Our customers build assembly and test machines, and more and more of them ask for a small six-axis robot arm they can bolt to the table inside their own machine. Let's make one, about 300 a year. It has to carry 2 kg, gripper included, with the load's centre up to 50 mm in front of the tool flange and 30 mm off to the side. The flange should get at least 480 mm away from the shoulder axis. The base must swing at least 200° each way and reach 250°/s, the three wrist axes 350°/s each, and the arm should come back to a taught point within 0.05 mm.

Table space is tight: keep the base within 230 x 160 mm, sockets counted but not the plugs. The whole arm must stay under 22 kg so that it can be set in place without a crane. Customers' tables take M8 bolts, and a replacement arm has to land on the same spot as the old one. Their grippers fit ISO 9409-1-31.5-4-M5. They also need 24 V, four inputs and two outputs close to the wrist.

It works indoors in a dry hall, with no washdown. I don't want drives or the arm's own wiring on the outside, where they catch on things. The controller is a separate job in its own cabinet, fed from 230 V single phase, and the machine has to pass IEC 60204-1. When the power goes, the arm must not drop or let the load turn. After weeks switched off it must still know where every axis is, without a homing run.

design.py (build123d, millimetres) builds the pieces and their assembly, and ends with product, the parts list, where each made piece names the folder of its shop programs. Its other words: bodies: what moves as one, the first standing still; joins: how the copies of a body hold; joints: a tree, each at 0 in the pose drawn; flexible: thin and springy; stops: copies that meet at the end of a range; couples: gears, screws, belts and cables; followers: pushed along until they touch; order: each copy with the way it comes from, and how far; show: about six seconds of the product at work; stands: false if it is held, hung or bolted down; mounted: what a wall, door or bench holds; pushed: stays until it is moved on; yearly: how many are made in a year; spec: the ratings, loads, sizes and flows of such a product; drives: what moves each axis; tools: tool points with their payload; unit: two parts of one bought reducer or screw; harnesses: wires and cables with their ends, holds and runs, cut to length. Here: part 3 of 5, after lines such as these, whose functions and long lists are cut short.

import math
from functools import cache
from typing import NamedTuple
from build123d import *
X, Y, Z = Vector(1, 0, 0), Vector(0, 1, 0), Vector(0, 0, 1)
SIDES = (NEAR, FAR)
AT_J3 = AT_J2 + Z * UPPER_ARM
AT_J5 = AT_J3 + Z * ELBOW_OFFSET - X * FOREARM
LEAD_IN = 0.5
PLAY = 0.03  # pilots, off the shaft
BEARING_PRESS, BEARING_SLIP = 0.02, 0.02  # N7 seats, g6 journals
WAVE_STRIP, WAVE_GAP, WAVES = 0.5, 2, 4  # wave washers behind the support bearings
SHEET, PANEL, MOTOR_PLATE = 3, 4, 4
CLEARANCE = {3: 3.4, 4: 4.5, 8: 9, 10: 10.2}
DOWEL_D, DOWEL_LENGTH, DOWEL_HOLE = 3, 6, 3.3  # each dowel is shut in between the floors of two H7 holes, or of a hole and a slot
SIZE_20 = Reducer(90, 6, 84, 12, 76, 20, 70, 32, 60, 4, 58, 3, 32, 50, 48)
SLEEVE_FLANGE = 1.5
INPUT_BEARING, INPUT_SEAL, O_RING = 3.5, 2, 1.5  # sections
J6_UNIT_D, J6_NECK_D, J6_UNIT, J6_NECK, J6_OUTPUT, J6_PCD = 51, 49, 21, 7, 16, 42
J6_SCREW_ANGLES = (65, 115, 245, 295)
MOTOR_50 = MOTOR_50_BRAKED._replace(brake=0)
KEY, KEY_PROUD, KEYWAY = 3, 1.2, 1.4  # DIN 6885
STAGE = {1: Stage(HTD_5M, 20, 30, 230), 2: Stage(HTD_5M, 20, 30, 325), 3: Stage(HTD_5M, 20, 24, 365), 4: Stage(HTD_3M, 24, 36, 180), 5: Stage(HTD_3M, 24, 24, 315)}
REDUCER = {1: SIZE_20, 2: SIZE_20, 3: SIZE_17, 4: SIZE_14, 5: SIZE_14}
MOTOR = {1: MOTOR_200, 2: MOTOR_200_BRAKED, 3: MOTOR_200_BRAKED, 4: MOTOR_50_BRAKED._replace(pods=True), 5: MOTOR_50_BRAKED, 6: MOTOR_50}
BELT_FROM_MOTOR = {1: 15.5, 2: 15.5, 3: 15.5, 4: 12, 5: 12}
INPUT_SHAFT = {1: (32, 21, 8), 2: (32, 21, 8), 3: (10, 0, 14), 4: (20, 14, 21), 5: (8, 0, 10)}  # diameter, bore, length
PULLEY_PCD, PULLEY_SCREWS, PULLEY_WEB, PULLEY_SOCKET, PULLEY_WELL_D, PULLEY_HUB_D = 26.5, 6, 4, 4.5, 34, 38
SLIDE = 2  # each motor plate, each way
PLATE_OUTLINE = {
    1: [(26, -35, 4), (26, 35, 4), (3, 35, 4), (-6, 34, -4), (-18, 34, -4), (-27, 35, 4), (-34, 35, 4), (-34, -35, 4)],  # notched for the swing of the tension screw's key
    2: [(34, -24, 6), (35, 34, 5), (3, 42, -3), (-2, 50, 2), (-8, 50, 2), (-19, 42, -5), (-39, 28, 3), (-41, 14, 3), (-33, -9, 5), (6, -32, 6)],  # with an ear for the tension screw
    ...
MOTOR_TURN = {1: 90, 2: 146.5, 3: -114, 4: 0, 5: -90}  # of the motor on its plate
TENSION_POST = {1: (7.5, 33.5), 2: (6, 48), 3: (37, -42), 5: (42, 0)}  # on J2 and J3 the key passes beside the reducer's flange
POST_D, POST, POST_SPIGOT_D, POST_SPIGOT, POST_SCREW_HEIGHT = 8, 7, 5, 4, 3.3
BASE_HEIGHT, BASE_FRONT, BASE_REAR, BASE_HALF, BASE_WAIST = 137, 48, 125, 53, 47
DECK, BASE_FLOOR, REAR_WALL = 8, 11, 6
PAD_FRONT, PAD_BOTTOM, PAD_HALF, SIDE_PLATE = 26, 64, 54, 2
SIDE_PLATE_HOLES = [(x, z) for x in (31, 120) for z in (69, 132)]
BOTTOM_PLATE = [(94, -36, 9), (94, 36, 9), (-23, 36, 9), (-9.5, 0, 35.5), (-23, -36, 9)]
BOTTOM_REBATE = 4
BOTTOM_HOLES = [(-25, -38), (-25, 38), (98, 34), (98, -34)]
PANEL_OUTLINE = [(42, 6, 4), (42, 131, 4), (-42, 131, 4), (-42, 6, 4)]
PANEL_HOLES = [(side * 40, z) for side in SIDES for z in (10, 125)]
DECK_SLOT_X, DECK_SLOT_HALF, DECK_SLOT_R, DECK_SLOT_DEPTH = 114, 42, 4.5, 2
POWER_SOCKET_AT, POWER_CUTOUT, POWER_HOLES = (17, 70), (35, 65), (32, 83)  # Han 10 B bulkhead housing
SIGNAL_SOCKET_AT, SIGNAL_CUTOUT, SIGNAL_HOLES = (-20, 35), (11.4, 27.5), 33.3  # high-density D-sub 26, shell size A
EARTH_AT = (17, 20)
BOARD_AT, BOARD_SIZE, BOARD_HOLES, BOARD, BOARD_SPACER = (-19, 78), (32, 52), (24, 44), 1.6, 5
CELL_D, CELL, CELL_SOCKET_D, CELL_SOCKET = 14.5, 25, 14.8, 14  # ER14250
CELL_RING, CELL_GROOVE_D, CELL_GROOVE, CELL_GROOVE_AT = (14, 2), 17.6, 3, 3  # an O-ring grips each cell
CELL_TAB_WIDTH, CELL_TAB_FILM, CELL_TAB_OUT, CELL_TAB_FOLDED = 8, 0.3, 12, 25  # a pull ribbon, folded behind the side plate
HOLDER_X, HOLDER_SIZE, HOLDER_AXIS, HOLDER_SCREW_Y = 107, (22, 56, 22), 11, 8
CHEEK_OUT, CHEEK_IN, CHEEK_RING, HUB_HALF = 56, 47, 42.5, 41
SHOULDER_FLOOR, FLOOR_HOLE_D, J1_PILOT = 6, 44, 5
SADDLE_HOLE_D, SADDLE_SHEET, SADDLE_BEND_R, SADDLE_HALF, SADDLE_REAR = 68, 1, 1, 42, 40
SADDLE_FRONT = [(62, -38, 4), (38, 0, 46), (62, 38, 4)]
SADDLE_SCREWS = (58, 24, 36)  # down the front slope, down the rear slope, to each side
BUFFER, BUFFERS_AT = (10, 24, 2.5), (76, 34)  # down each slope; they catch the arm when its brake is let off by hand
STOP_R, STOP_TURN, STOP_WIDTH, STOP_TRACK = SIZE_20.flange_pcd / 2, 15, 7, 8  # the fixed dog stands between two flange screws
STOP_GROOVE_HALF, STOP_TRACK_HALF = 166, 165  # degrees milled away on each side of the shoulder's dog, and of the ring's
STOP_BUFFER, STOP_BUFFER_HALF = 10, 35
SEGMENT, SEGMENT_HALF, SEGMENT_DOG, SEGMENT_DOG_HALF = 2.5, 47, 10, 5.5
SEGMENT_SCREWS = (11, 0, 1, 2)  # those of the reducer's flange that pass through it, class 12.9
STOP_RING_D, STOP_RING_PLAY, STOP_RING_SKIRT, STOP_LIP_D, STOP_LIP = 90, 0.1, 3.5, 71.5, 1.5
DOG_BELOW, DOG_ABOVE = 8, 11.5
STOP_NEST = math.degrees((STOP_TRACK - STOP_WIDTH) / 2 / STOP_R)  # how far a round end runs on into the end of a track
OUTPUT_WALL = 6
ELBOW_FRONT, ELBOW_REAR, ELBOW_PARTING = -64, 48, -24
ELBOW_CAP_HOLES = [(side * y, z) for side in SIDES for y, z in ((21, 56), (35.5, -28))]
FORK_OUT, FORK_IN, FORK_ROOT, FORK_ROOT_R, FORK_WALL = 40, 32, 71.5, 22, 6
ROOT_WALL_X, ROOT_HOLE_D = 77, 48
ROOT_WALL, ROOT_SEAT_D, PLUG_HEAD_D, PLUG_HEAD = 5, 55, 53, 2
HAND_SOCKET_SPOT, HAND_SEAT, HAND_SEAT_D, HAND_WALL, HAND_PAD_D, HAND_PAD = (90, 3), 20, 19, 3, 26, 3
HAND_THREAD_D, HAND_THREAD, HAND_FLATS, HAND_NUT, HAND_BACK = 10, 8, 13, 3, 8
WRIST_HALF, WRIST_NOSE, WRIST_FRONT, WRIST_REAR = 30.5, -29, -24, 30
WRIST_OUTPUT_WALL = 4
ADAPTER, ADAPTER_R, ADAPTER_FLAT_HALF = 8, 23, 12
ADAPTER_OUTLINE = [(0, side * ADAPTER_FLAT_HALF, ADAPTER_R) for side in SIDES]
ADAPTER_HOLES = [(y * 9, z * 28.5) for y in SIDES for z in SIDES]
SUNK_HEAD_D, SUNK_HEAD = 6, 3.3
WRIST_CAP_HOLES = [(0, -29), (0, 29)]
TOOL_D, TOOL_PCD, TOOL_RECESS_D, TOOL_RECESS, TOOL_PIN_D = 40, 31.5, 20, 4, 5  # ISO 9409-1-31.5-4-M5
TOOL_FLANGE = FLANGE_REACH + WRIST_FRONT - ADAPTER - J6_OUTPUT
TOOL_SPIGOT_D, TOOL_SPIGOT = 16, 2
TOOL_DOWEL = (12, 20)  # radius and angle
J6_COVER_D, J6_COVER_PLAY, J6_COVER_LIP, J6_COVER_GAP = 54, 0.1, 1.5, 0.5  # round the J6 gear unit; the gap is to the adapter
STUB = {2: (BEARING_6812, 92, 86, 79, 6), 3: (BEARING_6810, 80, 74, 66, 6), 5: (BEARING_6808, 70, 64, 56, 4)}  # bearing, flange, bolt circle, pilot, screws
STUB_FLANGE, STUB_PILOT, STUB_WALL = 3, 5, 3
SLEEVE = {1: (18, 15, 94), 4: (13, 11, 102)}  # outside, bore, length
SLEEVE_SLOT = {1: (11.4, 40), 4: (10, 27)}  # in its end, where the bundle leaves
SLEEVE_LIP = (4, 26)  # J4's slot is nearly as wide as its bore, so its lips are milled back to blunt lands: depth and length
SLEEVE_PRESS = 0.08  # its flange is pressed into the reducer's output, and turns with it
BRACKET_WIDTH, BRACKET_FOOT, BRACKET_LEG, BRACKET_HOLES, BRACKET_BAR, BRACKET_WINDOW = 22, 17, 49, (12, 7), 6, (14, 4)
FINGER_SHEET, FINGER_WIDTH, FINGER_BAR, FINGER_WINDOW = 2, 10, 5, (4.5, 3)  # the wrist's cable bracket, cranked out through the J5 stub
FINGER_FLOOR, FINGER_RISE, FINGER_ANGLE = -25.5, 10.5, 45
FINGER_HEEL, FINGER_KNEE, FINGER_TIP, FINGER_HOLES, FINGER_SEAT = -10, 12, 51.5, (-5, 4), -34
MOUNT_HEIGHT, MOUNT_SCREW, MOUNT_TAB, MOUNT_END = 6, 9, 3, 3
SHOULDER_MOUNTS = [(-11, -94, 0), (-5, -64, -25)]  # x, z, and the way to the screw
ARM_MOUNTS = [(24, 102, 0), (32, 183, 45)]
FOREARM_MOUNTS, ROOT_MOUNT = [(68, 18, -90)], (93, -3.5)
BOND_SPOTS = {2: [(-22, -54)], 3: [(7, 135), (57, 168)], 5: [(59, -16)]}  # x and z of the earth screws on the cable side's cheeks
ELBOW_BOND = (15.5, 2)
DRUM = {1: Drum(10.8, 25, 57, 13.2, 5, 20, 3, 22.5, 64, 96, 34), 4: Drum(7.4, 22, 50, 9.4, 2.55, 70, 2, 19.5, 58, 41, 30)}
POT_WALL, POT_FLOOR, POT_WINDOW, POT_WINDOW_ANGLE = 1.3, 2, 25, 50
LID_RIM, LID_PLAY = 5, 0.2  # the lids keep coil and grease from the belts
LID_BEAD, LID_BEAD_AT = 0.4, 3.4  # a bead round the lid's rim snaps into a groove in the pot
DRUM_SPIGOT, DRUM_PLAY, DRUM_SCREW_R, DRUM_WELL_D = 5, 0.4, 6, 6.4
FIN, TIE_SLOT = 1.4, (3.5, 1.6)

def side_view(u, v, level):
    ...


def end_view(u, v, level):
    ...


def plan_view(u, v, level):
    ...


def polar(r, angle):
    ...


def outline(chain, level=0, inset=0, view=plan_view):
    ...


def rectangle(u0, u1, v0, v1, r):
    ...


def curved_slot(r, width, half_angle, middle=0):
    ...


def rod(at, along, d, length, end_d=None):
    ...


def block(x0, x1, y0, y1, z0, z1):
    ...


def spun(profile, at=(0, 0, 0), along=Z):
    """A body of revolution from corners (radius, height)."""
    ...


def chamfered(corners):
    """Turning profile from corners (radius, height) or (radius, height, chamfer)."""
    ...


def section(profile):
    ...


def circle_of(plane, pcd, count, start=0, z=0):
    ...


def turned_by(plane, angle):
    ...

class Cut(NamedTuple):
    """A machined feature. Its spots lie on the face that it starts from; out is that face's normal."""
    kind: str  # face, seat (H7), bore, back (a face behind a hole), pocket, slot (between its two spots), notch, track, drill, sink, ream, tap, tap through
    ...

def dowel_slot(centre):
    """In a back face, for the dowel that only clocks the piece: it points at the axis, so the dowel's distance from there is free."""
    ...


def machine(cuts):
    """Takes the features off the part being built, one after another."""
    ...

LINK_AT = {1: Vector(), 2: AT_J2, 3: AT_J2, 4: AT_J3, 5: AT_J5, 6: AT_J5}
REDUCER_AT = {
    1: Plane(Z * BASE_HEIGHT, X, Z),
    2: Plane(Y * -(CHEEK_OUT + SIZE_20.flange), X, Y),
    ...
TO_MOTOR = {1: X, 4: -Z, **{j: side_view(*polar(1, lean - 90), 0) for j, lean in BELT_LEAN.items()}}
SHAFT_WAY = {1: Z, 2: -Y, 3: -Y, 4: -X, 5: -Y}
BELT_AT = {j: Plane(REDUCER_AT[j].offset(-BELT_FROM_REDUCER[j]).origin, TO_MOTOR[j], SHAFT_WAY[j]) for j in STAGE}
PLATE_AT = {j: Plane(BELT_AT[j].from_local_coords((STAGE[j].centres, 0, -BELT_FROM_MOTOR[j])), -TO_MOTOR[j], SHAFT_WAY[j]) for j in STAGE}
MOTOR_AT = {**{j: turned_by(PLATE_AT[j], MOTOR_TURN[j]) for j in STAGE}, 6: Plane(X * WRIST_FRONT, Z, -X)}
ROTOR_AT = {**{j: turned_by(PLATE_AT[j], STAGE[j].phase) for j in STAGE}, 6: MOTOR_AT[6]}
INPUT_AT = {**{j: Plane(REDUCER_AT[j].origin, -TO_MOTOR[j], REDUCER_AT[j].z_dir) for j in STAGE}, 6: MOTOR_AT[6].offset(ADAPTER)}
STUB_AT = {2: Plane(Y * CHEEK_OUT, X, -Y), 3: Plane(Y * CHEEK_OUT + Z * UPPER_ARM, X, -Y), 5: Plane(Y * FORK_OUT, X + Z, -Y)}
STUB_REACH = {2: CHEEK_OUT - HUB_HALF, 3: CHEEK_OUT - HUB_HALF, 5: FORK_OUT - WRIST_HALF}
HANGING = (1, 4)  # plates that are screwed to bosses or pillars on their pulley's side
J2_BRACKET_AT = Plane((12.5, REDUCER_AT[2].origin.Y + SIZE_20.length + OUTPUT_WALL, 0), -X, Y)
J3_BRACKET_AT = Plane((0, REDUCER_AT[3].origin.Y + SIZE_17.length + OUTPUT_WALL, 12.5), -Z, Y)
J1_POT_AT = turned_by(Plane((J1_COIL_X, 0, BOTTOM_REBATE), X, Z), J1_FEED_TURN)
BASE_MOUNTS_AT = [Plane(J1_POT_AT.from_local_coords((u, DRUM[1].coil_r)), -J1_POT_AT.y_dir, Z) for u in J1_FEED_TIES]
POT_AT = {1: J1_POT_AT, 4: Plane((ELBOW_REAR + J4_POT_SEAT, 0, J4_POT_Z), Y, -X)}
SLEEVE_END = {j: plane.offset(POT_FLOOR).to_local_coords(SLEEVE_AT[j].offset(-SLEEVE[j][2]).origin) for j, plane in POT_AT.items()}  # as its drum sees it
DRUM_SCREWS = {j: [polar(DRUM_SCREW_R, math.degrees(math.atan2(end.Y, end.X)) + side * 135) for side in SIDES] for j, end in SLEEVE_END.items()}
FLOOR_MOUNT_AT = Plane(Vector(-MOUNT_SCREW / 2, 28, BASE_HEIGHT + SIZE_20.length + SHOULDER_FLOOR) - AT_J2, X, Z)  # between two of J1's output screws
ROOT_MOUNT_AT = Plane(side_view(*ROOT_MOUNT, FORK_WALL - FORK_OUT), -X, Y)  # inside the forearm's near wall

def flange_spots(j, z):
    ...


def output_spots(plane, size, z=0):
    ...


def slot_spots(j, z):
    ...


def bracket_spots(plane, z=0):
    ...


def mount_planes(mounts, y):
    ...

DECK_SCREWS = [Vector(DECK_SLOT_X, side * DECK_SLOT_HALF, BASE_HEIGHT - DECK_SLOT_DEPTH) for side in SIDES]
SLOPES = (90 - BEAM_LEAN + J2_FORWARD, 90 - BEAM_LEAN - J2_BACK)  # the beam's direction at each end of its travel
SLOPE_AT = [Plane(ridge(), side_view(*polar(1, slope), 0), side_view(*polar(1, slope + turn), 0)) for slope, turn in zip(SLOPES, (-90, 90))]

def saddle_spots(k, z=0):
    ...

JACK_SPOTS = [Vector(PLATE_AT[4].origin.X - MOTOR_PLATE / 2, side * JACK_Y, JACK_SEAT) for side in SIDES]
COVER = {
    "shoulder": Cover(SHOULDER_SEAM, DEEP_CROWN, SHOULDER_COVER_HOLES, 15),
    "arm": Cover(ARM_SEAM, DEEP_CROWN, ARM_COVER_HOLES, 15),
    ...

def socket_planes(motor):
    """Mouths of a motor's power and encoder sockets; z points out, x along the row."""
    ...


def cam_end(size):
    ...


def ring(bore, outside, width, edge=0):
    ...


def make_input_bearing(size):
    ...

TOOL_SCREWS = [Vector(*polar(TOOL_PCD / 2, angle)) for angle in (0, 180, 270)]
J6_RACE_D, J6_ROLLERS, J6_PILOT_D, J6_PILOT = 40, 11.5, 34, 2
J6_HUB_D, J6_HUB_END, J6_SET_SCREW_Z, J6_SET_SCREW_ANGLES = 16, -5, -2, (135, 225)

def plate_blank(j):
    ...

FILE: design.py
def plate_cuts(j):
    motor = MOTOR[j]
    cuts = [Cut("tap through", "motor screws", circle_of(Plane.XY, motor.pcd, motor.screws, 45 + MOTOR_TURN[j], MOTOR_PLATE), Z, motor.screw, MOTOR_PLATE)]
    return cuts + [Cut("ream", "tension post", [plan_view(*TENSION_POST[1], MOTOR_PLATE)], Z, POST_SPIGOT_D, MOTOR_PLATE + 1)] * (j == 1)


def flat_piece(blank, thickness, cuts=()):
    with BuildPart() as plate:
        extrude(blank, amount=thickness, dir=Z)
        machine(cuts)
    return plate.part


def make_j1_motor_plate():
    return flat_piece(plate_blank(1), MOTOR_PLATE, plate_cuts(1))


def make_j2_motor_plate():
    return flat_piece(plate_blank(2), MOTOR_PLATE, plate_cuts(2))


def make_j3_motor_plate():
    return flat_piece(plate_blank(3), MOTOR_PLATE, plate_cuts(3))


def make_j4_motor_plate():
    return flat_piece(plate_blank(4), MOTOR_PLATE, plate_cuts(4))


def make_j5_motor_plate():
    return flat_piece(plate_blank(5), MOTOR_PLATE, plate_cuts(5))


POST_PRESS = 0.03  # before the spigot is knurled
POST_PROFILE = chamfered([(0, -POST_SPIGOT), ((POST_SPIGOT_D + POST_PRESS) / 2, -POST_SPIGOT, 0.4), ((POST_SPIGOT_D + POST_PRESS) / 2, 0), (POST_D / 2, 0), (POST_D / 2, POST, 0.4), (0, POST)])
POST_CUTS = [Cut("tap through", "tension screw", [Vector(POST_D / 2, 0, POST_SCREW_HEIGHT)], X, 3, POST_D)]


@cache
def make_tension_post():
    with BuildPart() as post:
        revolve(section(POST_PROFILE), Axis.Z)
        machine(POST_CUTS)
    return post.part


# ================================================================ J1's stop
STOP_RING_BORE = SIZE_20.body_d + STOP_RING_PLAY
STOP_RING_PROFILE = chamfered([(STOP_RING_D / 2, -DOG_BELOW, 0.3), (STOP_RING_D / 2, DOG_ABOVE, 0.3), (STOP_R - STOP_WIDTH / 2, DOG_ABOVE, LEAD_IN), (STOP_R - STOP_WIDTH / 2, STOP_LIP),
                               (STOP_LIP_D / 2, STOP_LIP, 0.3), (STOP_LIP_D / 2, 0), (STOP_RING_BORE / 2, 0), (STOP_RING_BORE / 2, -DOG_BELOW, LEAD_IN)])
STOP_RING_CUTS = [
    Cut("track", "lower track", [Z * -DOG_BELOW], -Z, STOP_TRACK, DOG_BELOW - STOP_RING_SKIRT, shape=(STOP_R, STOP_TRACK_HALF, 0)),
    Cut("track", "upper track", [Z * DOG_ABOVE], Z, STOP_TRACK, DOG_ABOVE - STOP_LIP, shape=(STOP_R, STOP_TRACK_HALF, 0)),
]
SEGMENT_CUTS = [Cut("drill", "screw holes", [circle_of(Plane.XY, 2 * STOP_R, SIZE_20.flange_screws, -STOP_TURN, SEGMENT)[k] for k in SEGMENT_SCREWS], Z, CLEARANCE[3], SEGMENT + 0.5)]


def make_stop_ring():
    """Hangs by its lip on the reducer's body, greased."""
    with BuildPart() as stop:
        revolve(section(STOP_RING_PROFILE), Axis.Z)
        machine(STOP_RING_CUTS)
    return stop.part


def stop_arc(half_angle):
    return curved_slot(STOP_R, STOP_WIDTH, half_angle)


def make_stop_segment():
    with BuildPart() as segment:
        extrude(stop_arc(SEGMENT_HALF), amount=SEGMENT, dir=Z)
        extrude(stop_arc(SEGMENT_DOG_HALF), amount=SEGMENT_DOG, dir=Z)
        machine(SEGMENT_CUTS)
    return segment.part


@cache
def make_stop_buffer():
    """Fills seven tenths of its groove, and bulges into the rest. Renewed after a crash."""
    return flat_piece(stop_arc(STOP_BUFFER_HALF), STOP_BUFFER)


# ================================================================ support stubs, cable sleeves, J6 adapter, tool flange
def stub_profile(j):
    bearing, flange_d, _, pilot_d, _ = STUB[j]
    bore, journal, pilot, reach = bearing.bore / 2 - STUB_WALL, (bearing.bore - BEARING_SLIP) / 2, (pilot_d - PLAY) / 2, STUB_REACH[j]
    collar, shoulder = bearing.inner_ring_d / 2, reach - WAVE_GAP
    return chamfered([(flange_d / 2, -STUB_FLANGE, LEAD_IN), (flange_d / 2, 0), (pilot, 0), (pilot, STUB_PILOT, LEAD_IN), (collar, STUB_PILOT), (collar, shoulder), (journal, shoulder),
                      (journal, reach + bearing.width, LEAD_IN), (bore, reach + bearing.width, 1), (bore, -STUB_FLANGE, 4)])

def stub_cuts(j):
    return [Cut("drill", "screw holes", circle_of(Plane.XY, STUB[j][2], STUB[j][4], z=-STUB_FLANGE), -Z, CLEARANCE[3], STUB_FLANGE + 0.5)]


def support_stub(j):
    with BuildPart() as stub:
        revolve(section(stub_profile(j)), Axis.Z)
        machine(stub_cuts(j))
    return stub.part


def make_j2_stub():
    return support_stub(2)


def make_j3_stub():
    return support_stub(3)


def make_j5_stub():
    return support_stub(5)


def sleeve_profile(j):
    (outside, bore, length), flange = SLEEVE[j], (REDUCER[j].recess_d + SLEEVE_PRESS) / 2
    return chamfered([(outside / 2, -length, 0.3), (outside / 2, -SLEEVE_FLANGE), (flange, -SLEEVE_FLANGE), (flange, 0), (bore / 2, 0, 1), (bore / 2, -length, 0.6)])


def sleeve_cuts(j):
    (outside, _, length), (width, slot) = SLEEVE[j], SLEEVE_SLOT[j]
    r = width / 2
    cuts = [Cut("pocket", "slot", [], X, round(r), outside / 2, shape=(end_view, [(0, -length - r, r), (0, slot - length - r, r)], outside / 2))]
    if j == 4:
        (depth, lip), half = SLEEVE_LIP, outside / 2 + 3
        cuts.append(Cut("pocket", "lands on the lips", [], X, round(r), depth, shape=(end_view, rectangle(-half, half, -length - r, lip - length, 3), outside / 2)))
    return cuts


def cable_sleeve(j):
    with BuildPart() as sleeve:
        revolve(section(sleeve_profile(j)), Axis.Z)
        machine(sleeve_cuts(j))
    return sleeve.part


def make_j1_sleeve():
    return cable_sleeve(1)


def make_j4_sleeve():
    return cable_sleeve(4)


def snap_bead(r, level):
    """From the top down: it holds on 45 degrees, and leads in on 20."""
    return [(r, level + LID_BEAD + 0.2), (r + LID_BEAD, level + 0.2), (r + LID_BEAD, level), (r, level - LID_BEAD / math.tan(math.radians(20)))]


def cable_pot(j):
    """A cup with a gabled window for the bundle."""
    size, half = DRUM[j], POT_WINDOW / 2
    r, eaves = size.pot_d / 2, size.pitch + 1
    bore = r - POT_WALL
    with BuildPart() as pot:
        revolve(section(chamfered([(0, 0), (r, 0, LEAD_IN), (r, size.pot), (bore, size.pot, 0.4), *snap_bead(bore, size.pot - LID_BEAD_AT), (bore, POT_FLOOR, 1), (0, POT_FLOOR)])), Axis.Z)
        with BuildSketch(Plane.YZ.rotated((0, 0, POT_WINDOW_ANGLE))):
            with Locations((0, POT_FLOOR)):
                Polygon((-half, 0), (half, 0), (half, eaves), (0, eaves + half), (-half, eaves), align=None)
        extrude(amount=r, mode=Mode.SUBTRACT)
        add([rod((*p, 0), Z, CLEARANCE[3], POT_FLOOR) for p in DRUM_SCREWS[j]], mode=Mode.SUBTRACT)
    return pot.part


def cable_drum(j):
    """On J4 the bundle is tied to the start of the fin, through two slots."""
    size, top, spigot = DRUM[j], SLEEVE_END[j] - Z * DRUM_PLAY, (SLEEVE[j][1] - DRUM_PLAY) / 2
    rise, root = size.pitch * size.turns, size.d / 2 - 1
    with BuildPart() as fin:
        with BuildLine() as ramp:
            Helix(size.pitch, rise, root)
        with BuildSketch(Plane.XZ):
            with Locations((root, LEAD_IN)):
                Rectangle(size.fin_d / 2 - root, FIN, align=Align.MIN)
        sweep(path=ramp.line, is_frenet=True)
    with BuildPart() as drum:
        revolve(section(chamfered([(0, 0), (size.d / 2, 0), (size.d / 2, top.Z, 0.8), (0, top.Z)])), Axis.Z)
        add(spun(chamfered([(0, -spigot - 1), (spigot, -1), (spigot, DRUM_SPIGOT, 1.2), (0, DRUM_SPIGOT)]), top, Z))
        add(fin.part.rotate(Axis.Z, size.start))
        if j == 4:
            with BuildSketch():
                with Locations([(0, size.coil_r + side * size.bundle / 2) for side in SIDES]):
                    Rectangle(*TIE_SLOT)
            extrude(amount=size.pitch / 2, mode=Mode.SUBTRACT)
        add([rod((*p, 0), Z, CLEARANCE[3], size.floor) for p in DRUM_SCREWS[j]], mode=Mode.SUBTRACT)
        add([rod((*p, size.floor), Z, DRUM_WELL_D, top.Z) for p in DRUM_SCREWS[j]], mode=Mode.SUBTRACT)
    return drum.part


def make_j1_cable_pot():
    return cable_pot(1)


def make_j4_cable_pot():
    return cable_pot(4)


def pot_lid(j):
    r = DRUM[j].pot_d / 2
    rim = r - POT_WALL - LID_PLAY / 2
    with BuildPart() as lid:
        revolve(section(chamfered([(0, 0), (rim - 2 * POT_WALL, 0), (rim - POT_WALL, -LID_RIM), (rim, -LID_RIM, 0.3), *reversed(snap_bead(rim, -LID_BEAD_AT)),
                                   (rim, 0), (r, 0), (r, POT_FLOOR, LEAD_IN), (0, POT_FLOOR)])), Axis.Z)
        add(rod((SLEEVE_END[j].X, SLEEVE_END[j].Y, 0), Z, DRUM[j].lid_hole_d, POT_FLOOR), mode=Mode.SUBTRACT)
        chamfer(lid.edges(Select.LAST).filter_by(GeomType.CIRCLE), LEAD_IN)
    return lid.part


def make_j1_pot_lid():
    return pot_lid(1)


def make_j4_pot_lid():
    return pot_lid(4)


def make_j1_cable_drum():
    return cable_drum(1)


def make_j4_cable_drum():
    return cable_drum(4)


ADAPTER_AT = REDUCER_AT[6].offset(-ADAPTER)
J6_SCREW_SPOTS = [Vector(*polar(J6_PCD / 2, angle)) for angle in J6_SCREW_ANGLES]
ADAPTER_CUTS = [
    Cut("seat", "reducer pilot", [Z * ADAPTER], Z, J6_PILOT_D, J6_PILOT + 0.5),
    Cut("seat", "motor pilot", [Z * (ADAPTER - J6_PILOT - 0.5)], Z, MOTOR_50.pilot_d, ADAPTER - J6_PILOT),
    Cut("drill", "adapter screws", [plan_view(*p, ADAPTER) for p in ADAPTER_HOLES], Z, CLEARANCE[3], ADAPTER + 0.5),
    Cut("bore", "adapter screw heads", [plan_view(*p, ADAPTER) for p in ADAPTER_HOLES], Z, SUNK_HEAD_D, SUNK_HEAD),
    Cut("drill", "reducer screws", [p + Z * ADAPTER for p in J6_SCREW_SPOTS], Z, CLEARANCE[3], ADAPTER + 0.5),
    Cut("tap through", "motor screws", circle_of(Plane.XY, MOTOR_50.pcd, MOTOR_50.screws, 135, ADAPTER), Z, 3, ADAPTER),
    Cut("ream", "dowel", [plan_view(*WRIST_CAP_HOLES[0], 0)], -Z, DOWEL_D, DOWEL_HOLE),
    dowel_slot(WRIST_CAP_HOLES[1]),
    Cut("bore", "reducer screw heads", J6_SCREW_SPOTS, -Z, SUNK_HEAD_D, SUNK_HEAD),
]


def make_j6_adapter():
    with BuildPart() as adapter:
        with BuildSketch():
            add(Face(outline(ADAPTER_OUTLINE)))
        extrude(amount=ADAPTER)
        machine(ADAPTER_CUTS)
    return adapter.part


def make_j6_gear_cover():
    """Its lip lies on the gear unit's front face, and a bead snaps in behind the step at the unit's neck."""
    r, bore, lip, front = J6_COVER_D / 2, J6_UNIT_D / 2 + J6_COVER_PLAY, TOOL_D / 2 + 0.5, J6_UNIT + J6_COVER_LIP
    bead = [(bore, J6_NECK + LID_BEAD), (bore - LID_BEAD, J6_NECK), (bore - LID_BEAD, J6_NECK - 0.2), (bore, J6_NECK - 0.2 - LID_BEAD / math.tan(math.radians(20)))]
    with BuildPart() as cover:
        revolve(section(chamfered([(bore, J6_COVER_GAP), (r, J6_COVER_GAP, 0.3), (r, front, 0.8), (lip, front), (lip, J6_UNIT), (bore, J6_UNIT), *bead])), Axis.Z)
    return cover.part


TOOL_PROFILE = chamfered([(0, 0.2 - TOOL_SPIGOT), ((TOOL_SPIGOT_D - PLAY) / 2, 0.2 - TOOL_SPIGOT, 0.3), ((TOOL_SPIGOT_D - PLAY) / 2, 0), (TOOL_D / 2, 0), (TOOL_D / 2, TOOL_FLANGE, LEAD_IN), (0, TOOL_FLANGE)])
TOOL_CUTS = [
    Cut("seat", "centring recess", [Z * TOOL_FLANGE], Z, TOOL_RECESS_D, TOOL_RECESS),
    Cut("tap through", "tool screws", circle_of(Plane.XY, TOOL_PCD, 4, 45, TOOL_FLANGE), Z, 5, TOOL_FLANGE),
    Cut("ream", "pin hole", [Vector(0, TOOL_PCD / 2, TOOL_FLANGE)], Z, TOOL_PIN_D, TOOL_FLANGE + 0.5),
    Cut("drill", "fixing screws", [p + Z * TOOL_FLANGE for p in TOOL_SCREWS], Z, CLEARANCE[3], TOOL_FLANGE + 0.5),
    Cut("drill", "centre screw", [Z * (TOOL_FLANGE - TOOL_RECESS)], Z, CLEARANCE[3], TOOL_FLANGE - TOOL_RECESS + TOOL_SPIGOT + 0.3),
    Cut("bore", "screw heads", [p + Z * TOOL_FLANGE for p in TOOL_SCREWS], Z, SUNK_HEAD_D, SUNK_HEAD),
    Cut("bore", "centre screw head", [Z * (TOOL_FLANGE - TOOL_RECESS)], Z, SUNK_HEAD_D, SUNK_HEAD),
    dowel_slot(polar(*TOOL_DOWEL)),
]


def make_tool_flange():
    with BuildPart() as flange:
        revolve(section(TOOL_PROFILE), Axis.Z)
        machine(TOOL_CUTS)
    return flange.part


# ================================================================ sheet metal
def pierced(chain, holes, d):
    with BuildSketch() as blank:
        add(Face(outline(chain)))
        with Locations(*holes):
            Circle(d / 2, mode=Mode.SUBTRACT)
    return blank.sketch


def side_plate_blank():
    return pierced(rectangle(PAD_FRONT, BASE_REAR + PANEL, PAD_BOTTOM, BASE_HEIGHT, 2), SIDE_PLATE_HOLES, CLEARANCE[3])


@cache
def make_side_plate():
    return flat_piece(side_plate_blank(), SIDE_PLATE)


def bottom_plate_blank():
    return pierced(BOTTOM_PLATE, BOTTOM_HOLES, CLEARANCE[3])


SINK_D = 6.8  # ISO 10642 M3
BOTTOM_PLATE_CUTS = [
    Cut("sink", "countersinks", [plan_view(*p, 0) for p in BOTTOM_HOLES], -Z, SINK_D, SHEET + 1),
    Cut("tap through", "tie mounts", [plane.from_local_coords((MOUNT_SCREW, 0, SHEET - BOTTOM_REBATE)) for plane in BASE_MOUNTS_AT], Z, 3, SHEET),
    Cut("tap through", "cable pot", [J1_POT_AT.from_local_coords((*p, SHEET - BOTTOM_REBATE)) for p in DRUM_SCREWS[1]], Z, 3, SHEET),
]


def make_bottom_plate():
    return flat_piece(bottom_plate_blank(), SHEET, BOTTOM_PLATE_CUTS)


def four_about(centre, spacing):
    return [(centre[0] + a * spacing[0] / 2, centre[1] + b * spacing[1] / 2) for a in SIDES for b in SIDES]


PANEL_AT = Plane(X * BASE_REAR, Y, X)
POWER_SCREWS, BOARD_SCREWS = four_about(POWER_SOCKET_AT, POWER_HOLES), four_about(BOARD_AT, BOARD_HOLES)
SIGNAL_SCREWS = [(SIGNAL_SOCKET_AT[0], SIGNAL_SOCKET_AT[1] + side * SIGNAL_HOLES / 2) for side in SIDES]
PANEL_CUTS = [
    Cut("tap through", "power socket and earth", [plan_view(*p, PANEL) for p in (*POWER_SCREWS, EARTH_AT)], Z, 4, PANEL),
    Cut("tap through", "signal socket and board", [plan_view(*p, PANEL) for p in SIGNAL_SCREWS + BOARD_SCREWS], Z, 3, PANEL),
]


def panel_blank():
    plate = pierced(PANEL_OUTLINE, PANEL_HOLES, CLEARANCE[4])
    with BuildSketch() as blank:
        add(plate)
        for centre, cutout in ((POWER_SOCKET_AT, POWER_CUTOUT), (SIGNAL_SOCKET_AT, SIGNAL_CUTOUT)):
            with Locations(centre):
                RectangleRounded(*cutout, 1.5, mode=Mode.SUBTRACT)
    return blank.sketch


def make_connector_panel():
    return flat_piece(panel_blank(), PANEL, PANEL_CUTS)


BRACKET_CUTS = [Cut("drill", "screw holes", bracket_spots(Plane.XY), -Z, CLEARANCE[3], SHEET + 0.5)]
BRACKET_WINDOW_AT = BRACKET_LEG - BRACKET_BAR - BRACKET_WINDOW[1] / 2


@cache
def make_cable_bracket():
    """An angle whose long leg ends in a cross bar, to which the bundle is tied."""
    with BuildPart() as bracket:
        with BuildSketch(Plane.XZ) as angle:
            Polygon((0, 0), (BRACKET_FOOT, 0), (BRACKET_FOOT, SHEET), (SHEET, SHEET), (SHEET, BRACKET_LEG), (0, BRACKET_LEG), align=None)
            fillet(angle.vertices().sort_by_distance((SHEET, SHEET))[0], SHEET)
            fillet(angle.vertices().sort_by_distance((0, 0))[0], 2 * SHEET)
        extrude(amount=BRACKET_WIDTH / 2, both=True)
        with BuildSketch(Plane.YZ):
            with Locations((0, BRACKET_WINDOW_AT)):
                RectangleRounded(*BRACKET_WINDOW, 1)
        extrude(amount=SHEET, mode=Mode.SUBTRACT)
        machine(BRACKET_CUTS)
    return bracket.part


FINGER_CUTS = [Cut("tap through", "screws", [Y * y for y in FINGER_HOLES], -Z, 3, FINGER_SHEET)]
FINGER_WINDOW_AT = FINGER_TIP - FINGER_BAR - FINGER_WINDOW[1] / 2
FINGER_RAMP = FINGER_RISE / math.tan(math.radians(FINGER_ANGLE))


def make_wrist_bracket():
    """A strip along y, cranked past the J6 motor's corner. Its foot lies on z = 0."""
    middle = FINGER_SHEET / 2
    with BuildPart() as bracket:
        with BuildSketch(Plane.YZ):
            with BuildLine() as spine:
                FilletPolyline((FINGER_HEEL, middle), (FINGER_KNEE, middle), (FINGER_KNEE + FINGER_RAMP, FINGER_RISE + middle), (FINGER_TIP, FINGER_RISE + middle), radius=FINGER_SHEET + middle)
            trace(spine.line, FINGER_SHEET)
        extrude(amount=FINGER_WIDTH / 2, both=True)
        with BuildSketch(Plane.XY.offset(FINGER_RISE)):
            with Locations((0, FINGER_WINDOW_AT)):
                RectangleRounded(*FINGER_WINDOW, 1)
        extrude(amount=FINGER_SHEET, mode=Mode.SUBTRACT)
        machine(FINGER_CUTS)
    return bracket.part


SADDLE_SCREW_HOLE_D = 3.8
SADDLE_BEND = SLOPES[0] - SLOPES[1] - 180
SADDLE_SETBACK = SADDLE_BEND_R * math.tan(math.radians(SADDLE_BEND / 2))


def make_saddle_cover():
    """Closes the opening over the J1 screws. The ridge is the y axis; the front leg lies on z = 0."""
    rear = Plane(Vector(), Vector(-math.cos(math.radians(SADDLE_BEND)), 0, -math.sin(math.radians(SADDLE_BEND))), side_view(*polar(1, 90 + SADDLE_BEND), 0))
    legs = ((Plane.XY, SADDLE_FRONT + rectangle(-10, 0, -SADDLE_HALF, SADDLE_HALF, 4)[2:]), (rear, rectangle(-10, SADDLE_REAR, -SADDLE_HALF, SADDLE_HALF, 4)))
    bend = Face(Wire.make_polygon([(SADDLE_SETBACK, y, z) for y, z in ((-SADDLE_HALF, 0), (SADDLE_HALF, 0), (SADDLE_HALF, SADDLE_SHEET), (-SADDLE_HALF, SADDLE_SHEET))]))
    with BuildPart() as cover:
        revolve(bend, Axis((SADDLE_SETBACK, 0, -SADDLE_BEND_R), -Y), SADDLE_BEND)
        for (plane, chain), screws in zip(legs, SADDLE_SCREWS):
            with BuildSketch(plane):
                add(Face(outline(chain)))
                split(bisect_by=Plane.YZ.offset(SADDLE_SETBACK))
                with Locations(*[(screws, side * SADDLE_SCREWS[2]) for side in SIDES]):
                    Circle(SADDLE_SCREW_HOLE_D / 2, mode=Mode.SUBTRACT)
            extrude(amount=SADDLE_SHEET)
    return cover.part


# ================================================================ electrics in the base
def make_junction_board():
    with BuildPart() as board:
        with BuildSketch():
            Rectangle(*BOARD_SIZE)
            with GridLocations(*BOARD_HOLES, 2, 2):
                Circle(1.6, mode=Mode.SUBTRACT)
        extrude(amount=BOARD)
    return board.part


HOLDER_CUTS = [
    Cut("tap", "screws", [Vector(DECK_SLOT_X - HOLDER_X, side * HOLDER_SCREW_Y, 0) for side in SIDES], Z, 3, 11),
    *(Cut("seat", "cell socket", [Vector(0, side * HOLDER_SIZE[1] / 2, -HOLDER_AXIS)], Y * side, CELL_SOCKET_D, CELL_SOCKET) for side in SIDES),
    *(Cut("back", "O-ring groove", [Vector(0, side * (HOLDER_SIZE[1] / 2 - CELL_GROOVE_AT), -HOLDER_AXIS)], Y * side, CELL_GROOVE_D, CELL_GROOVE, CELL_SOCKET_D) for side in SIDES),
]


def make_cell_holder():
    with BuildPart() as holder:
        Box(*HOLDER_SIZE, align=(Align.CENTER, Align.CENTER, Align.MAX))
        machine(HOLDER_CUTS)
    return holder.part


@cache
def make_cell():
    with BuildPart() as cell:
        Cylinder(CELL_D / 2, CELL, align=(Align.CENTER, Align.CENTER, Align.MIN))
        chamfer(cell.edges().filter_by(GeomType.CIRCLE), 0.6)
        root, half, fold = 1.5 - CELL_D / 2, CELL_TAB_WIDTH / 2, CELL + CELL_TAB_OUT
        add(block(root, root + CELL_TAB_FILM, -half, half, CELL - 1, fold))
        add(block(root, root - CELL_TAB_FOLDED, -half, half, fold - CELL_TAB_FILM, fold))
    return cell.part


POWER_FLANGE, POWER_BACK, SIGNAL_FLANGE, SIGNAL_BACK = 6, 10, 1, 8


def make_power_socket():
    with BuildPart() as socket:
        with BuildSketch():
            RectangleRounded(43, 93, 4)
            with GridLocations(*POWER_HOLES, 2, 2):
                Circle(CLEARANCE[4] / 2, mode=Mode.SUBTRACT)
        extrude(amount=POWER_FLANGE)
        with BuildSketch():
            RectangleRounded(42, 73, 4)
            RectangleRounded(36, 66, 2, mode=Mode.SUBTRACT)
            Rectangle(30, 50)
        extrude(amount=24)
        with BuildSketch():
            Rectangle(34, 57)
        extrude(amount=-POWER_BACK)
        with BuildSketch(Plane.XY.offset(24)):
            with GridLocations(4.5, 6, 6, 7):
                Rectangle(2, 2)
        extrude(amount=-8, mode=Mode.SUBTRACT)
        add([rod((-24, side * 22, 15), X, 6, 48) for side in SIDES])
    return socket.part


def make_signal_socket():
    with BuildPart() as socket:
        with BuildSketch():
            RectangleRounded(12.5, 39.1, 1)
            with GridLocations(0, SIGNAL_HOLES, 1, 2):
                Circle(1.55, mode=Mode.SUBTRACT)
        extrude(amount=SIGNAL_FLANGE)
        extrude(Face(outline([(1.9, -10.3, 2), (1.9, 10.3, 2), (-1.9, 9.6, 2), (-1.9, -9.6, 2)])), amount=7, dir=Z)
        with BuildSketch():
            RectangleRounded(10.8, 27, 2)
        extrude(amount=-SIGNAL_BACK)
    return socket.part


@cache
def make_pillar(flats, length, stud, bore, depth):
    """A hexagon on z = 0, with an M3 stud below and a thread in its top."""
    with BuildPart() as pillar:
        with BuildSketch():
            RegularPolygon(flats / 2, 6, major_radius=False)
        extrude(amount=length)
        add(rod((0, 0, 0), -Z, 3, stud))
        add(rod(Z * length, -Z, bore, depth), mode=Mode.SUBTRACT)
    return pillar.part


def make_hand_socket():
    """Its hexagon bears on z = 0 from below; the leads are potted in its back."""
    with BuildPart() as socket:
        with BuildSketch():
            RegularPolygon(HAND_FLATS / 2, 6, major_radius=False)
        extrude(amount=-HAND_NUT)
        add(rod(Z * -HAND_BACK, Z, HAND_THREAD_D, HAND_BACK + HAND_THREAD))
        with BuildSketch(Plane.XY.offset(HAND_THREAD)):
            Circle(4)
            Circle(2.7, mode=Mode.SUBTRACT)
        extrude(amount=-7, mode=Mode.SUBTRACT)
    return socket.part


@cache
def make_buffer():
    with BuildPart() as buffer:
        with BuildSketch():
            RectangleRounded(*BUFFER[:2], 3)
        extrude(amount=BUFFER[2])
    return buffer.part


@cache
def make_tie_mount():
    with BuildPart() as mount:
        add(block(-MOUNT_END, MOUNT_SCREW + MOUNT_END, -4.5, 4.5, 0, MOUNT_TAB))
        add(block(-MOUNT_END, MOUNT_END, -4.5, 4.5, 0, MOUNT_HEIGHT))
        add(block(-MOUNT_END, MOUNT_END, -2.5, 2.5, MOUNT_TAB, MOUNT_HEIGHT - 1.4), mode=Mode.SUBTRACT)
        with Locations((MOUNT_SCREW, 0, MOUNT_TAB)):
            Hole(CLEARANCE[3] / 2)
    return mount.part


def make_root_plug():
    """The head lies on z = 0. Two ribs take up the scatter of the cored hole, and a barb catches behind the wall."""
    core, rib, head = ROOT_HOLE_D / 2 - 1, ROOT_HOLE_D / 2 + 0.8, PLUG_HEAD_D / 2
    profile = [(0, -PLUG_HEAD), (head, -PLUG_HEAD, 1), (head, 0), (core, 0), (core, 0.8), (rib, 0.8), (rib, 1.5), (core, 2.5), (core, 3), (rib, 3), (rib, 3.8), (core, 4.8), (core, 6),
               (rib + 0.2, 6), (core, 8.5), (core - 2, 8.5), (core - 2, 0.5), (0, 0.5)]
    with BuildPart() as plug:
        revolve(section(chamfered(profile)), Axis.Z)
    return plug.part


# ================================================================ standard parts
HEAD = {"ISO4762": {3: (5.5, 3, 2.5), 4: (7, 4, 3)}, "ISO7380": {3: (5.7, 1.65, 2), 4: (7.6, 2.2, 2.5)}, "ISO10642": {3: (6.72, 0, 2)}, "ISO4026": {3: (3, 0, 1.5)}}  # across, high, key
NUT = {4: (7, 4, 1.8), HAND_THREAD_D: (HAND_FLATS, HAND_NUT, 0)}  # across, high, and the collar of a flanged lock nut
WASHER = {3: (3.2, 7, 0.5), 4: (4.3, 9, 0.8)}
SERRATED_WASHER = {3: (3.2, 6, 0.4), 4: (4.3, 8, 0.5)}  # DIN 6798 A, pressed flat and without its teeth
SPRING_WASHER = {3: (3.1, 6.2, 0.8)}  # DIN 127 B, pressed flat and without its split
WASHERS = {"serrated": SERRATED_WASHER, "plain": WASHER, "spring": SPRING_WASHER}


@cache
def make_screw(standard, d, length):
    across, high, key = HEAD[standard][d]
    head = {
        "ISO4762": [(d / 2, 0), (across / 2, 0), (across / 2, high, d / 10)],
        "ISO7380": [(d / 2, 0), (across / 2, 0), (across / 2, high * 0.15), (across * 0.455, high * 0.4), (across * 0.23, high)],
        "ISO10642": [(d / 2, (d - across) / 2), (across / 2, 0)],
        "ISO4026": [(d / 2, 0)],
    }[standard]
    with BuildPart() as screw:
        revolve(section(chamfered([(0, -length), (d / 2, -length, d * 0.12), *head, (0, high)])), Axis.Z)
        with BuildSketch(Plane.XY.offset(high)):
            RegularPolygon(key / 2, 6, major_radius=False)
        extrude(amount=-(high * 0.55 or d / 2), mode=Mode.SUBTRACT)
    return screw.part


@cache
def make_washer(d, kind="plain"):
    return ring(*WASHERS[kind][d])


@cache
def make_bonding_screw():
    """A combination screw: its spring washer and plain washer are captive."""
    level = earth_stack(3)
    screw, washers = make_screw(CAP, 3, BONDING_SCREW), [Pos(Z * (level[kind] - level["head"])) * make_washer(3, kind) for kind in ("plain", "spring")]
    with BuildPart() as combination:
        add([screw, rod((0, 0, 0), -Z, CLEARANCE[3], level["head"] - level["plain"]), *washers])
    return combination.part


@cache
def make_nut(d):
    across, high, collar = NUT[d]
    with BuildPart() as nut:
        with BuildSketch():
            RegularPolygon(across / 2, 6, major_radius=False)
            Circle(d / 2, mode=Mode.SUBTRACT)
        extrude(amount=high)
        if collar:
            add(spun([(d / 2, 0), (WASHER[d][1] / 2, 0), (WASHER[d][1] / 2, WASHER[d][2]), (d / 2, WASHER[d][2])]))
            add(spun([(d / 2, high), (across / 2 - 0.2, high), (across / 2 - 0.7, high + collar), (d / 2, high + collar)]))
    return nut.part


@cache
def make_dowel():
    with BuildPart() as dowel:
        Cylinder(DOWEL_D / 2, DOWEL_LENGTH, align=(Align.CENTER, Align.CENTER, Align.MIN))
        chamfer(dowel.edges().filter_by(GeomType.CIRCLE), 0.3)
    return dowel.part


def o_ring_bore(size):
    return size.body_d - 2.5


@cache
def make_o_ring(bore, cord=O_RING):
    with BuildPart() as seal:
        Torus((bore + cord) / 2, cord / 2)
    return seal.part


def ball_row(bearing, play=0):
    return Solid.make_torus((bearing.bore + bearing.outside) / 4, (bearing.outside - bearing.bore) / 7 + play, Plane.XY.offset(bearing.width / 2))


def make_inner_ring(bearing):
    blank = ring(bearing.bore, bearing.inner_ring_d, bearing.width, 0.3)
    with BuildPart() as race:
        add(blank)
        add(ball_row(bearing, 0.03), mode=Mode.SUBTRACT)
    return race.part


def make_outer_ring(bearing):
    blank = ring(bearing.inner_ring_d + 0.1, bearing.outside, bearing.width, 0.3)
    with BuildPart() as race:
        add([blank, ball_row(bearing)])
    return race.part


def wave_washer_size(bearing):
    return bearing.bore + 0.3, bearing.inner_ring_d - 0.5


def make_wave_washer(bearing):
    middle = (WAVE_GAP - WAVE_STRIP) / 2
    rims = [Edge.make_spline([Vector(*polar(d / 2, angle), middle + polar(middle + 0.1, WAVES * angle)[0]) for angle in range(0, 360, 5)], periodic=True, parameters=list(range(73)))
            for d in wave_washer_size(bearing)]
    with BuildPart() as washer:
        add(Solid.extrude(Face.make_surface_from_curves(*rims), Z * WAVE_STRIP))
    return washer.part


@cache
def make_spacer():
    return ring(3.2, 6, BOARD_SPACER)


# ================================================================ places in the product's frame
def world(j, plane):
    """A plane of the link that carries joint j, in the product's frame."""
    return Plane(plane.origin + LINK_AT[j], plane.x_dir, plane.z_dir)


def at(j, plane, z=0):
    return world(j, plane.offset(z)).location


def heads(j, spots, out):
    """Places for screws whose heads face out."""
    return [Plane(LINK_AT[j] + p, z_dir=out) for p in spots]


def on(plane, points, z):
    return [plane.from_local_coords((p[0], p[1], z)) for p in map(tuple, points)]


def cover_plane(y):
    return Plane(Y * y, X, -Y)


# A driven pulley's flange faces its reducer and a motor pulley's the other way, so each belt slides onto the driven pulley's free end.
DRIVEN_AT = {j: Plane(BELT_AT[j].origin, -TO_MOTOR[j], REDUCER_AT[j].z_dir) for j in STAGE}
DRIVER_AT = {j: Plane(ROTOR_AT[j].offset(BELT_FROM_MOTOR[j]).origin, ROTOR_AT[j].x_dir, -REDUCER_AT[j].z_dir) for j in STAGE}
POST_AT = {j: Plane(PLATE_AT[j].from_local_coords((*p, MOTOR_PLATE * (j == 1))), X if j == 1 else -TO_MOTOR[j], SHAFT_WAY[j]) for j, p in TENSION_POST.items()}
ELBOW_CAP_AT, WRIST_CAP_AT = Plane(X * ELBOW_REAR, Y, X), Plane(X * WRIST_REAR, Y, X)
HAND_SOCKET_AT = Plane(side_view(*HAND_SOCKET_SPOT, FORK_OUT + HAND_SEAT - HAND_WALL), X, Y)
TOOL_AT = REDUCER_AT[6].offset(J6_OUTPUT)
BOARD_PLANE = Plane(end_view(*BOARD_AT, BASE_REAR - BOARD_SPACER), -Y, -X)
HOLDER_AT = Vector(HOLDER_X, 0, BASE_HEIGHT - DECK)
CELLS_AT = [Plane(HOLDER_AT + Vector(0, side * (HOLDER_SIZE[1] / 2 - CELL_SOCKET), -HOLDER_AXIS), X, Y * side) for side in SIDES]
BRACKETS_AT = [world(3, J2_BRACKET_AT), world(4, J3_BRACKET_AT)]
CHEEK_AT = {2: CHEEK_OUT, 3: CHEEK_OUT, 5: FORK_OUT}
MOUNTS_AT = [*BASE_MOUNTS_AT, world(2, FLOOR_MOUNT_AT), *(world(j, p) for j, mounts in zip(CHEEK_AT, (SHOULDER_MOUNTS, ARM_MOUNTS, FOREARM_MOUNTS)) for p in mount_planes(mounts, CHEEK_AT[j])),
             world(5, ROOT_MOUNT_AT)]
BONDS_AT = [*(LINK_AT[j] + side_view(*p, y) for j, y in CHEEK_AT.items() for p in BOND_SPOTS[j]), AT_J3 + side_view(*ELBOW_BOND, J3_BRACKET_AT.origin.Y)]
STOP_AT = turned_by(REDUCER_AT[1], STOP_TURN)
STOP_BUFFER_AT = 180 - STOP_GROOVE_HALF - STOP_NEST + STOP_BUFFER_HALF
FINGER_AT = AT_J5 + Z * FINGER_FLOOR
EARTH_STUD_AT = Plane(end_view(*EARTH_AT, BASE_REAR), Y, -X)
RING_TERMINAL, BONDING_SCREW = 0.8, 8
TENSION_SCREW, JACK_SCREW = POST_D + 2 * SLIDE, 16  # they only set the belts; the plate screws hold them


def earth_stack(d):
    """Heights in an earth joint: a serrated washer bites the bare face and the tinned lug, under a bonding screw's plain and spring washers or the stud's flanged nut."""
    lug = SERRATED_WASHER[d][2]
    spring = lug + RING_TERMINAL + WASHER[d][2]
    return {"serrated": 0, "lug": lug, "plain": lug + RING_TERMINAL, "spring": spring, "head": spring + SPRING_WASHER[3][2]}


def tension_screw_at(j):
    """The tip bears on the plate's edge; on J1, where the post rides on the plate, on a boss of the base."""
    return heads(j, [POST_AT[j].from_local_coords((POST_D / 2 + SLIDE, 0, POST_SCREW_HEIGHT))], POST_AT[j].x_dir)


def set_screw_at(j, plane, tip, length):
    return heads(j, [plane.from_local_coords((tip + length, 0, 0))], plane.x_dir)


def flange_screws(j):
    spots = flange_spots(j, REDUCER[j].flange * (j in HANGING))
    return heads(j, [p for k, p in enumerate(spots) if j > 1 or k not in SEGMENT_SCREWS], SHAFT_WAY[j])


def cover_screws(j, name, half):
    cover = COVER[name]
    return [place for side in SIDES for place in heads(j, [side_view(*p, side * (half + cover.seat)) for p in cover.holes], Y * side)]


def plate_seat(j, washer):
    """Places for the plate screws' washers or heads, which face away from the plate."""
    rise = WASHER[MOTOR[j].screw][2] * washer
    return heads(j, slot_spots(j, -rise), -SHAFT_WAY[j]) if j in HANGING else heads(j, slot_spots(j, MOTOR_PLATE + rise), SHAFT_WAY[j])


CAP, BUTTON, SUNK, GRUB = "ISO4762", "ISO7380", "ISO10642", "ISO4026"
WALL_AT_OUTPUT = {1: SHOULDER_FLOOR, 2: OUTPUT_WALL, 3: OUTPUT_WALL, 4: OUTPUT_WALL, 5: WRIST_OUTPUT_WALL}

# Screws in metal go in with medium-strength thread locker, which also seals the threads that run through a wall.
# The earth joints lie on unpainted faces with contact grease. Serrated and spring washers lock the bonding screws, a serrated washer and a self-locking nut the incoming stud (IEC 60204-1, 13.1.1).
SCREWS = {  # standard, thread, length, places
    **{f"J{j} flange screw": (CAP, 3, 2 * size.flange, flange_screws(j)) for j, size in REDUCER.items()},
    **{f"J{j} output screw": (CAP, size.output_screw, WALL_AT_OUTPUT[j] + 6, heads(j, output_spots(REDUCER_AT[j], size, size.length + WALL_AT_OUTPUT[j]), REDUCER_AT[j].z_dir)) for j, size in REDUCER.items()},
    **{f"J{j} motor screw": (CAP, m.screw, 12 if j == 6 else 2 * m.screw + 2, heads(j, circle_of(MOTOR_AT[j], m.pcd, m.screws, 45, -m.flange), -MOTOR_AT[j].z_dir)) for j, m in MOTOR.items()},
    **{f"J{j} plate screw": (CAP, MOTOR[j].screw, 2 * MOTOR[j].screw + 4, plate_seat(j, True)) for j in STAGE},
    **{f"J{j} pulley screw": (CAP, 3, 10, heads(j, circle_of(INPUT_AT[j], PULLEY_PCD, PULLEY_SCREWS, z=-INPUT_SHAFT[j][2] - PULLEY_WEB), -INPUT_AT[j].z_dir)) for j in (1, 2)},
    **{f"J{j} stub screw": (BUTTON, 3, 8, heads(j, circle_of(STUB_AT[j], STUB[j][2], STUB[j][4], z=-STUB_FLANGE), Y)) for j in STUB},
    "Tension screw": (CAP, 3, TENSION_SCREW, [p for j in TENSION_POST for p in tension_screw_at(j)]),
    "Segment screw": (CAP, 3, 16, heads(1, [flange_spots(1, SIZE_20.flange + SEGMENT)[k] for k in SEGMENT_SCREWS], Z)),
    "J6 set screw": (GRUB, 3, 4, [p for angle in J6_SET_SCREW_ANGLES for p in set_screw_at(6, turned_by(INPUT_AT[6].offset(J6_SET_SCREW_Z), angle), MOTOR_50.shaft_d / 2, 4)]),
    "Arm set screw": (GRUB, 3, 6, [p for j in (1, 2, 3) for p in set_screw_at(j, DRIVER_AT[j], MOTOR[j].shaft_d / 2 + KEY_PROUD, 6)] + set_screw_at(3, DRIVEN_AT[3], INPUT_SHAFT[3][0] / 2 + KEY_PROUD, 6)),
    "Wrist set screw": (GRUB, 3, 4, [p for j, plane in ((4, DRIVER_AT[4]), (5, DRIVER_AT[5]), (5, DRIVEN_AT[5])) for p in set_screw_at(j, plane, MOTOR_50.shaft_d / 2 + KEY_PROUD, 4)]
                        + set_screw_at(4, DRIVEN_AT[4], INPUT_SHAFT[4][0] / 2 - 0.5, 4)),
    "J6 reducer screw": (CAP, 3, 10, heads(6, on(ADAPTER_AT, J6_SCREW_SPOTS, SUNK_HEAD), X)),
    "Adapter screw": (CAP, 3, 12, heads(6, on(ADAPTER_AT, ADAPTER_HOLES, ADAPTER - SUNK_HEAD), -X)),
    "Tool flange screw": (CAP, 3, 12, heads(6, on(TOOL_AT, TOOL_SCREWS, TOOL_FLANGE - SUNK_HEAD), -X)),
    "Tool centre screw": (CAP, 3, 10, heads(6, on(TOOL_AT, [(0, 0)], TOOL_FLANGE - TOOL_RECESS - SUNK_HEAD), -X)),
    "Shoulder cover screw": (CAP, 3, 20, cover_screws(2, "shoulder", CHEEK_OUT)),
    "Arm cover screw": (CAP, 3, 20, cover_screws(3, "arm", CHEEK_OUT)),
    "Forearm cover screw": (CAP, 3, 12, cover_screws(5, "forearm", FORK_OUT)),
    "Elbow cap screw": (CAP, 3, 12, heads(4, on(ELBOW_CAP_AT, ELBOW_CAP_HOLES, COVER["elbow"].seat), X)),
    "Wrist cap screw": (CAP, 3, 8, heads(6, on(WRIST_CAP_AT, WRIST_CAP_HOLES, COVER["wrist"].seat), X)),
    "Jack screw": (CAP, 4, JACK_SCREW, heads(4, [Vector(p.X, p.Y, PLATE_AT[4].origin.Z + max(u + r for u, _, r in PLATE_OUTLINE[4]) + JACK_SCREW) for p in JACK_SPOTS], Z)),
    "Saddle screw": (BUTTON, 3, 5, [p for k in (0, 1) for p in heads(2, saddle_spots(k, SADDLE_SHEET), SLOPE_AT[k].z_dir)]),
    "Side plate screw": (BUTTON, 3, 8, [p for side in SIDES for p in heads(1, [side_view(*h, side * (PAD_HALF + SIDE_PLATE)) for h in SIDE_PLATE_HOLES], Y * side)]),
    "Bottom screw": (SUNK, 3, 10, heads(1, on(Plane.XY, BOTTOM_HOLES, BOTTOM_REBATE - SHEET + 0.04), -Z)),
    "Panel screw": (BUTTON, 4, 10, heads(1, on(PANEL_AT, PANEL_HOLES, PANEL), X)),
    "Power socket screw": (CAP, 4, 10, heads(1, on(PANEL_AT, POWER_SCREWS, PANEL + POWER_FLANGE), X)),
    "Earth screw": (CAP, 4, 14, heads(1, on(PANEL_AT, [EARTH_AT], PANEL), X)),
    "Board screw": (CAP, 3, 10, heads(1, on(PANEL_AT, BOARD_SCREWS, -BOARD_SPACER - BOARD), -X)),
    "Holder screw": (BUTTON, 3, 16, heads(1, [Vector(DECK_SLOT_X, side * HOLDER_SCREW_Y, BASE_HEIGHT - DECK_SLOT_DEPTH) for side in SIDES], Z)),
    "Deck screw": (BUTTON, 4, 6, heads(1, DECK_SCREWS, Z)),
    "Bonding screw": (CAP, 3, BONDING_SCREW, heads(1, [p + Y * earth_stack(3)["head"] for p in BONDS_AT], Y)),
    "Wrist bracket screw": (CAP, 3, 12, heads(6, [Vector(0, y, FINGER_SEAT) for y in FINGER_HOLES], -Z)),
    "Bracket screw": (CAP, 3, 8, [p for plane in BRACKETS_AT for p in heads(1, bracket_spots(plane, SHEET), Y)]),
    "Drum screw": (CAP, 3, 8, [p for j, plane in POT_AT.items() for p in heads(j, on(plane, DRUM_SCREWS[j], POT_FLOOR + DRUM[j].floor), plane.z_dir)]),
    "Mount screw": (BUTTON, 3, 6, [p for plane in MOUNTS_AT for p in heads(1, on(plane, [(MOUNT_SCREW, 0)], MOUNT_TAB), plane.z_dir)]),
}


def screws(name):
    *size, places = SCREWS[name]
    return [place.location * make_screw(*size) for place in places]


def on_earth_stud(kind):
    return EARTH_STUD_AT.offset(earth_stack(4)[kind]).location


def input_bearings(j):
    size = REDUCER[j]
    return [at(j, REDUCER_AT[j], z) * make_input_bearing(size) for z in (0, cam_end(size) + 0.5)]


def o_ring_at(j):
    return at(j, REDUCER_AT[j], 1.2 - O_RING / 2 if j in HANGING else REDUCER[j].flange + 3.55)


# ================================================================ wiring
# The controller stands in a cabinet of its own, on 200 to 240 V single phase, and holds the fuses. Its two-channel stop circuit has the drives brake the arm to rest
# (J1: 27 J against 74 N m, 21 degrees) and then cuts them and the brakes' 24 V; without power, its relays short the windings of J1 and J6.
#   Rail                       Source                       Way                                      Load
#   200 V three-phase          six servo drives             power socket, harnesses                  J1 to J3 motors 1.6 A (4.8 peak), J4 to J6 motors 0.7 A (2.1 peak)
#   24 V brakes                the drives' brake outputs    power socket, harnesses                  J2 to J5 brakes, 0.3 A each
#   24 V hand                  controller I/O, fused 1 A    signal socket, harnesses                 hand socket: supply, four inputs, two 0.3 A outputs (open, close)
#   5 V, six RS-485 pairs      controller, 5 V fused 1 A    signal socket, board, harnesses          six encoders, 0.08 A each
#   3.6 V backup               two lithium cells            board (diodes, 100 ohms), harnesses      the encoders' turn counters
# Earth comes in on the power socket's leading PE contact and goes by wire from link to link, in 1 mm2 to the upper arm and 0.75 mm2 beyond, crimped in pairs into rings:
# 0.09 ohm to the wrist with the contacts, and no screw or casting lies in the way to the next link.
# Power and signals have plugs of their own, and every wire in the shared bundle is insulated for 600 V (IEC 60204-1, 13.1.3). The pairs' screens are earthed through the board's spacers.
# Each joint is crossed by loose, greased wires in a braid, tied at both ends. J2, J3 and J5 have a free loop round the axis.
# J1 has 5 turns in its pot, which close to radius 19.5 and open to 24 (room: 17.9 to 25.3); J4 has 2.4 turns, 15.5 to 22 (room: 14.7 to 24).
# In each, some 50 degrees remain as twist.
def encoder_nets(j):
    return ["+5V", "GND", f"SD{j}_P", f"SD{j}_N", "VBAT", "SCREEN"]


BOARD_PLUGS = {
    "J1": ["+5V", "GND", *(net for j in MOTOR for net in encoder_nets(j)[2:4])],
    "J2": [net for j in (1, 2, 3) for net in encoder_nets(j)],
    "J3": [net for j in (4, 5, 6) for net in encoder_nets(j)] + [None, None],
    "J4": ["CELL1", "GND"],
    "J5": ["CELL2", "GND"],
}
ENCODER_COLOURS = ("red", "black", "blue", "violet", "orange", "screen")


def motor_ends(j):
    ends = {}
    for name, plug, plane in zip(("motor", "encoder"), ("Micro-Fit 2x3" if MOTOR[j].brake else "Micro-Fit 2x2", "JST GH 6"), socket_planes(MOTOR[j])):
        mouth = Plane(at(j, MOTOR_AT[j]) * plane.location)
        part = "encoder" if name == "encoder" else "brake" if MOTOR[j].brake else "stator"
        ends[f"{name}{j}"] = {"on": f"J{j} {part}-1", "by": plug, "at": list(mouth.origin), "out": list(mouth.z_dir), "row": list(mouth.x_dir), "fitted_in_place": j > 4}
    return ends


def mount_tie(k, bundle):
    plane = MOUNTS_AT[k - 1]
    return {"tie": f"Tie mount-{k}", "at": list(plane.offset(MOUNT_HEIGHT + bundle / 2).origin), "along": list(plane.y_dir)}


def bracket_tie(k, bundle, aside=0):
    plane = BRACKETS_AT[k - 1]
    return {"tie": f"Cable bracket-{k}", "at": list(plane.from_local_coords((-bundle / 2, aside, BRACKET_LEG - BRACKET_BAR / 2))), "along": list(plane.y_dir)}


def bond(k, angle):
    return {"on": f"Bonding screw-{k}", "by": "ring M3", "mm2": 2.5 if k < 3 else 1.5, "at": list(BONDS_AT[k - 1] + Y * earth_stack(3)["lug"]), "out": list(side_view(*polar(1, angle), 0)), "row": list(Y)}


def flex(size, colour):
    return f"{size} PTFE flex 600 V {colour}"


def earth_chain(size, *pins):
    return [["PE", start, end, flex(f"{size} mm2", "green-yellow"), 0] for start, end in zip(pins, pins[1:])]
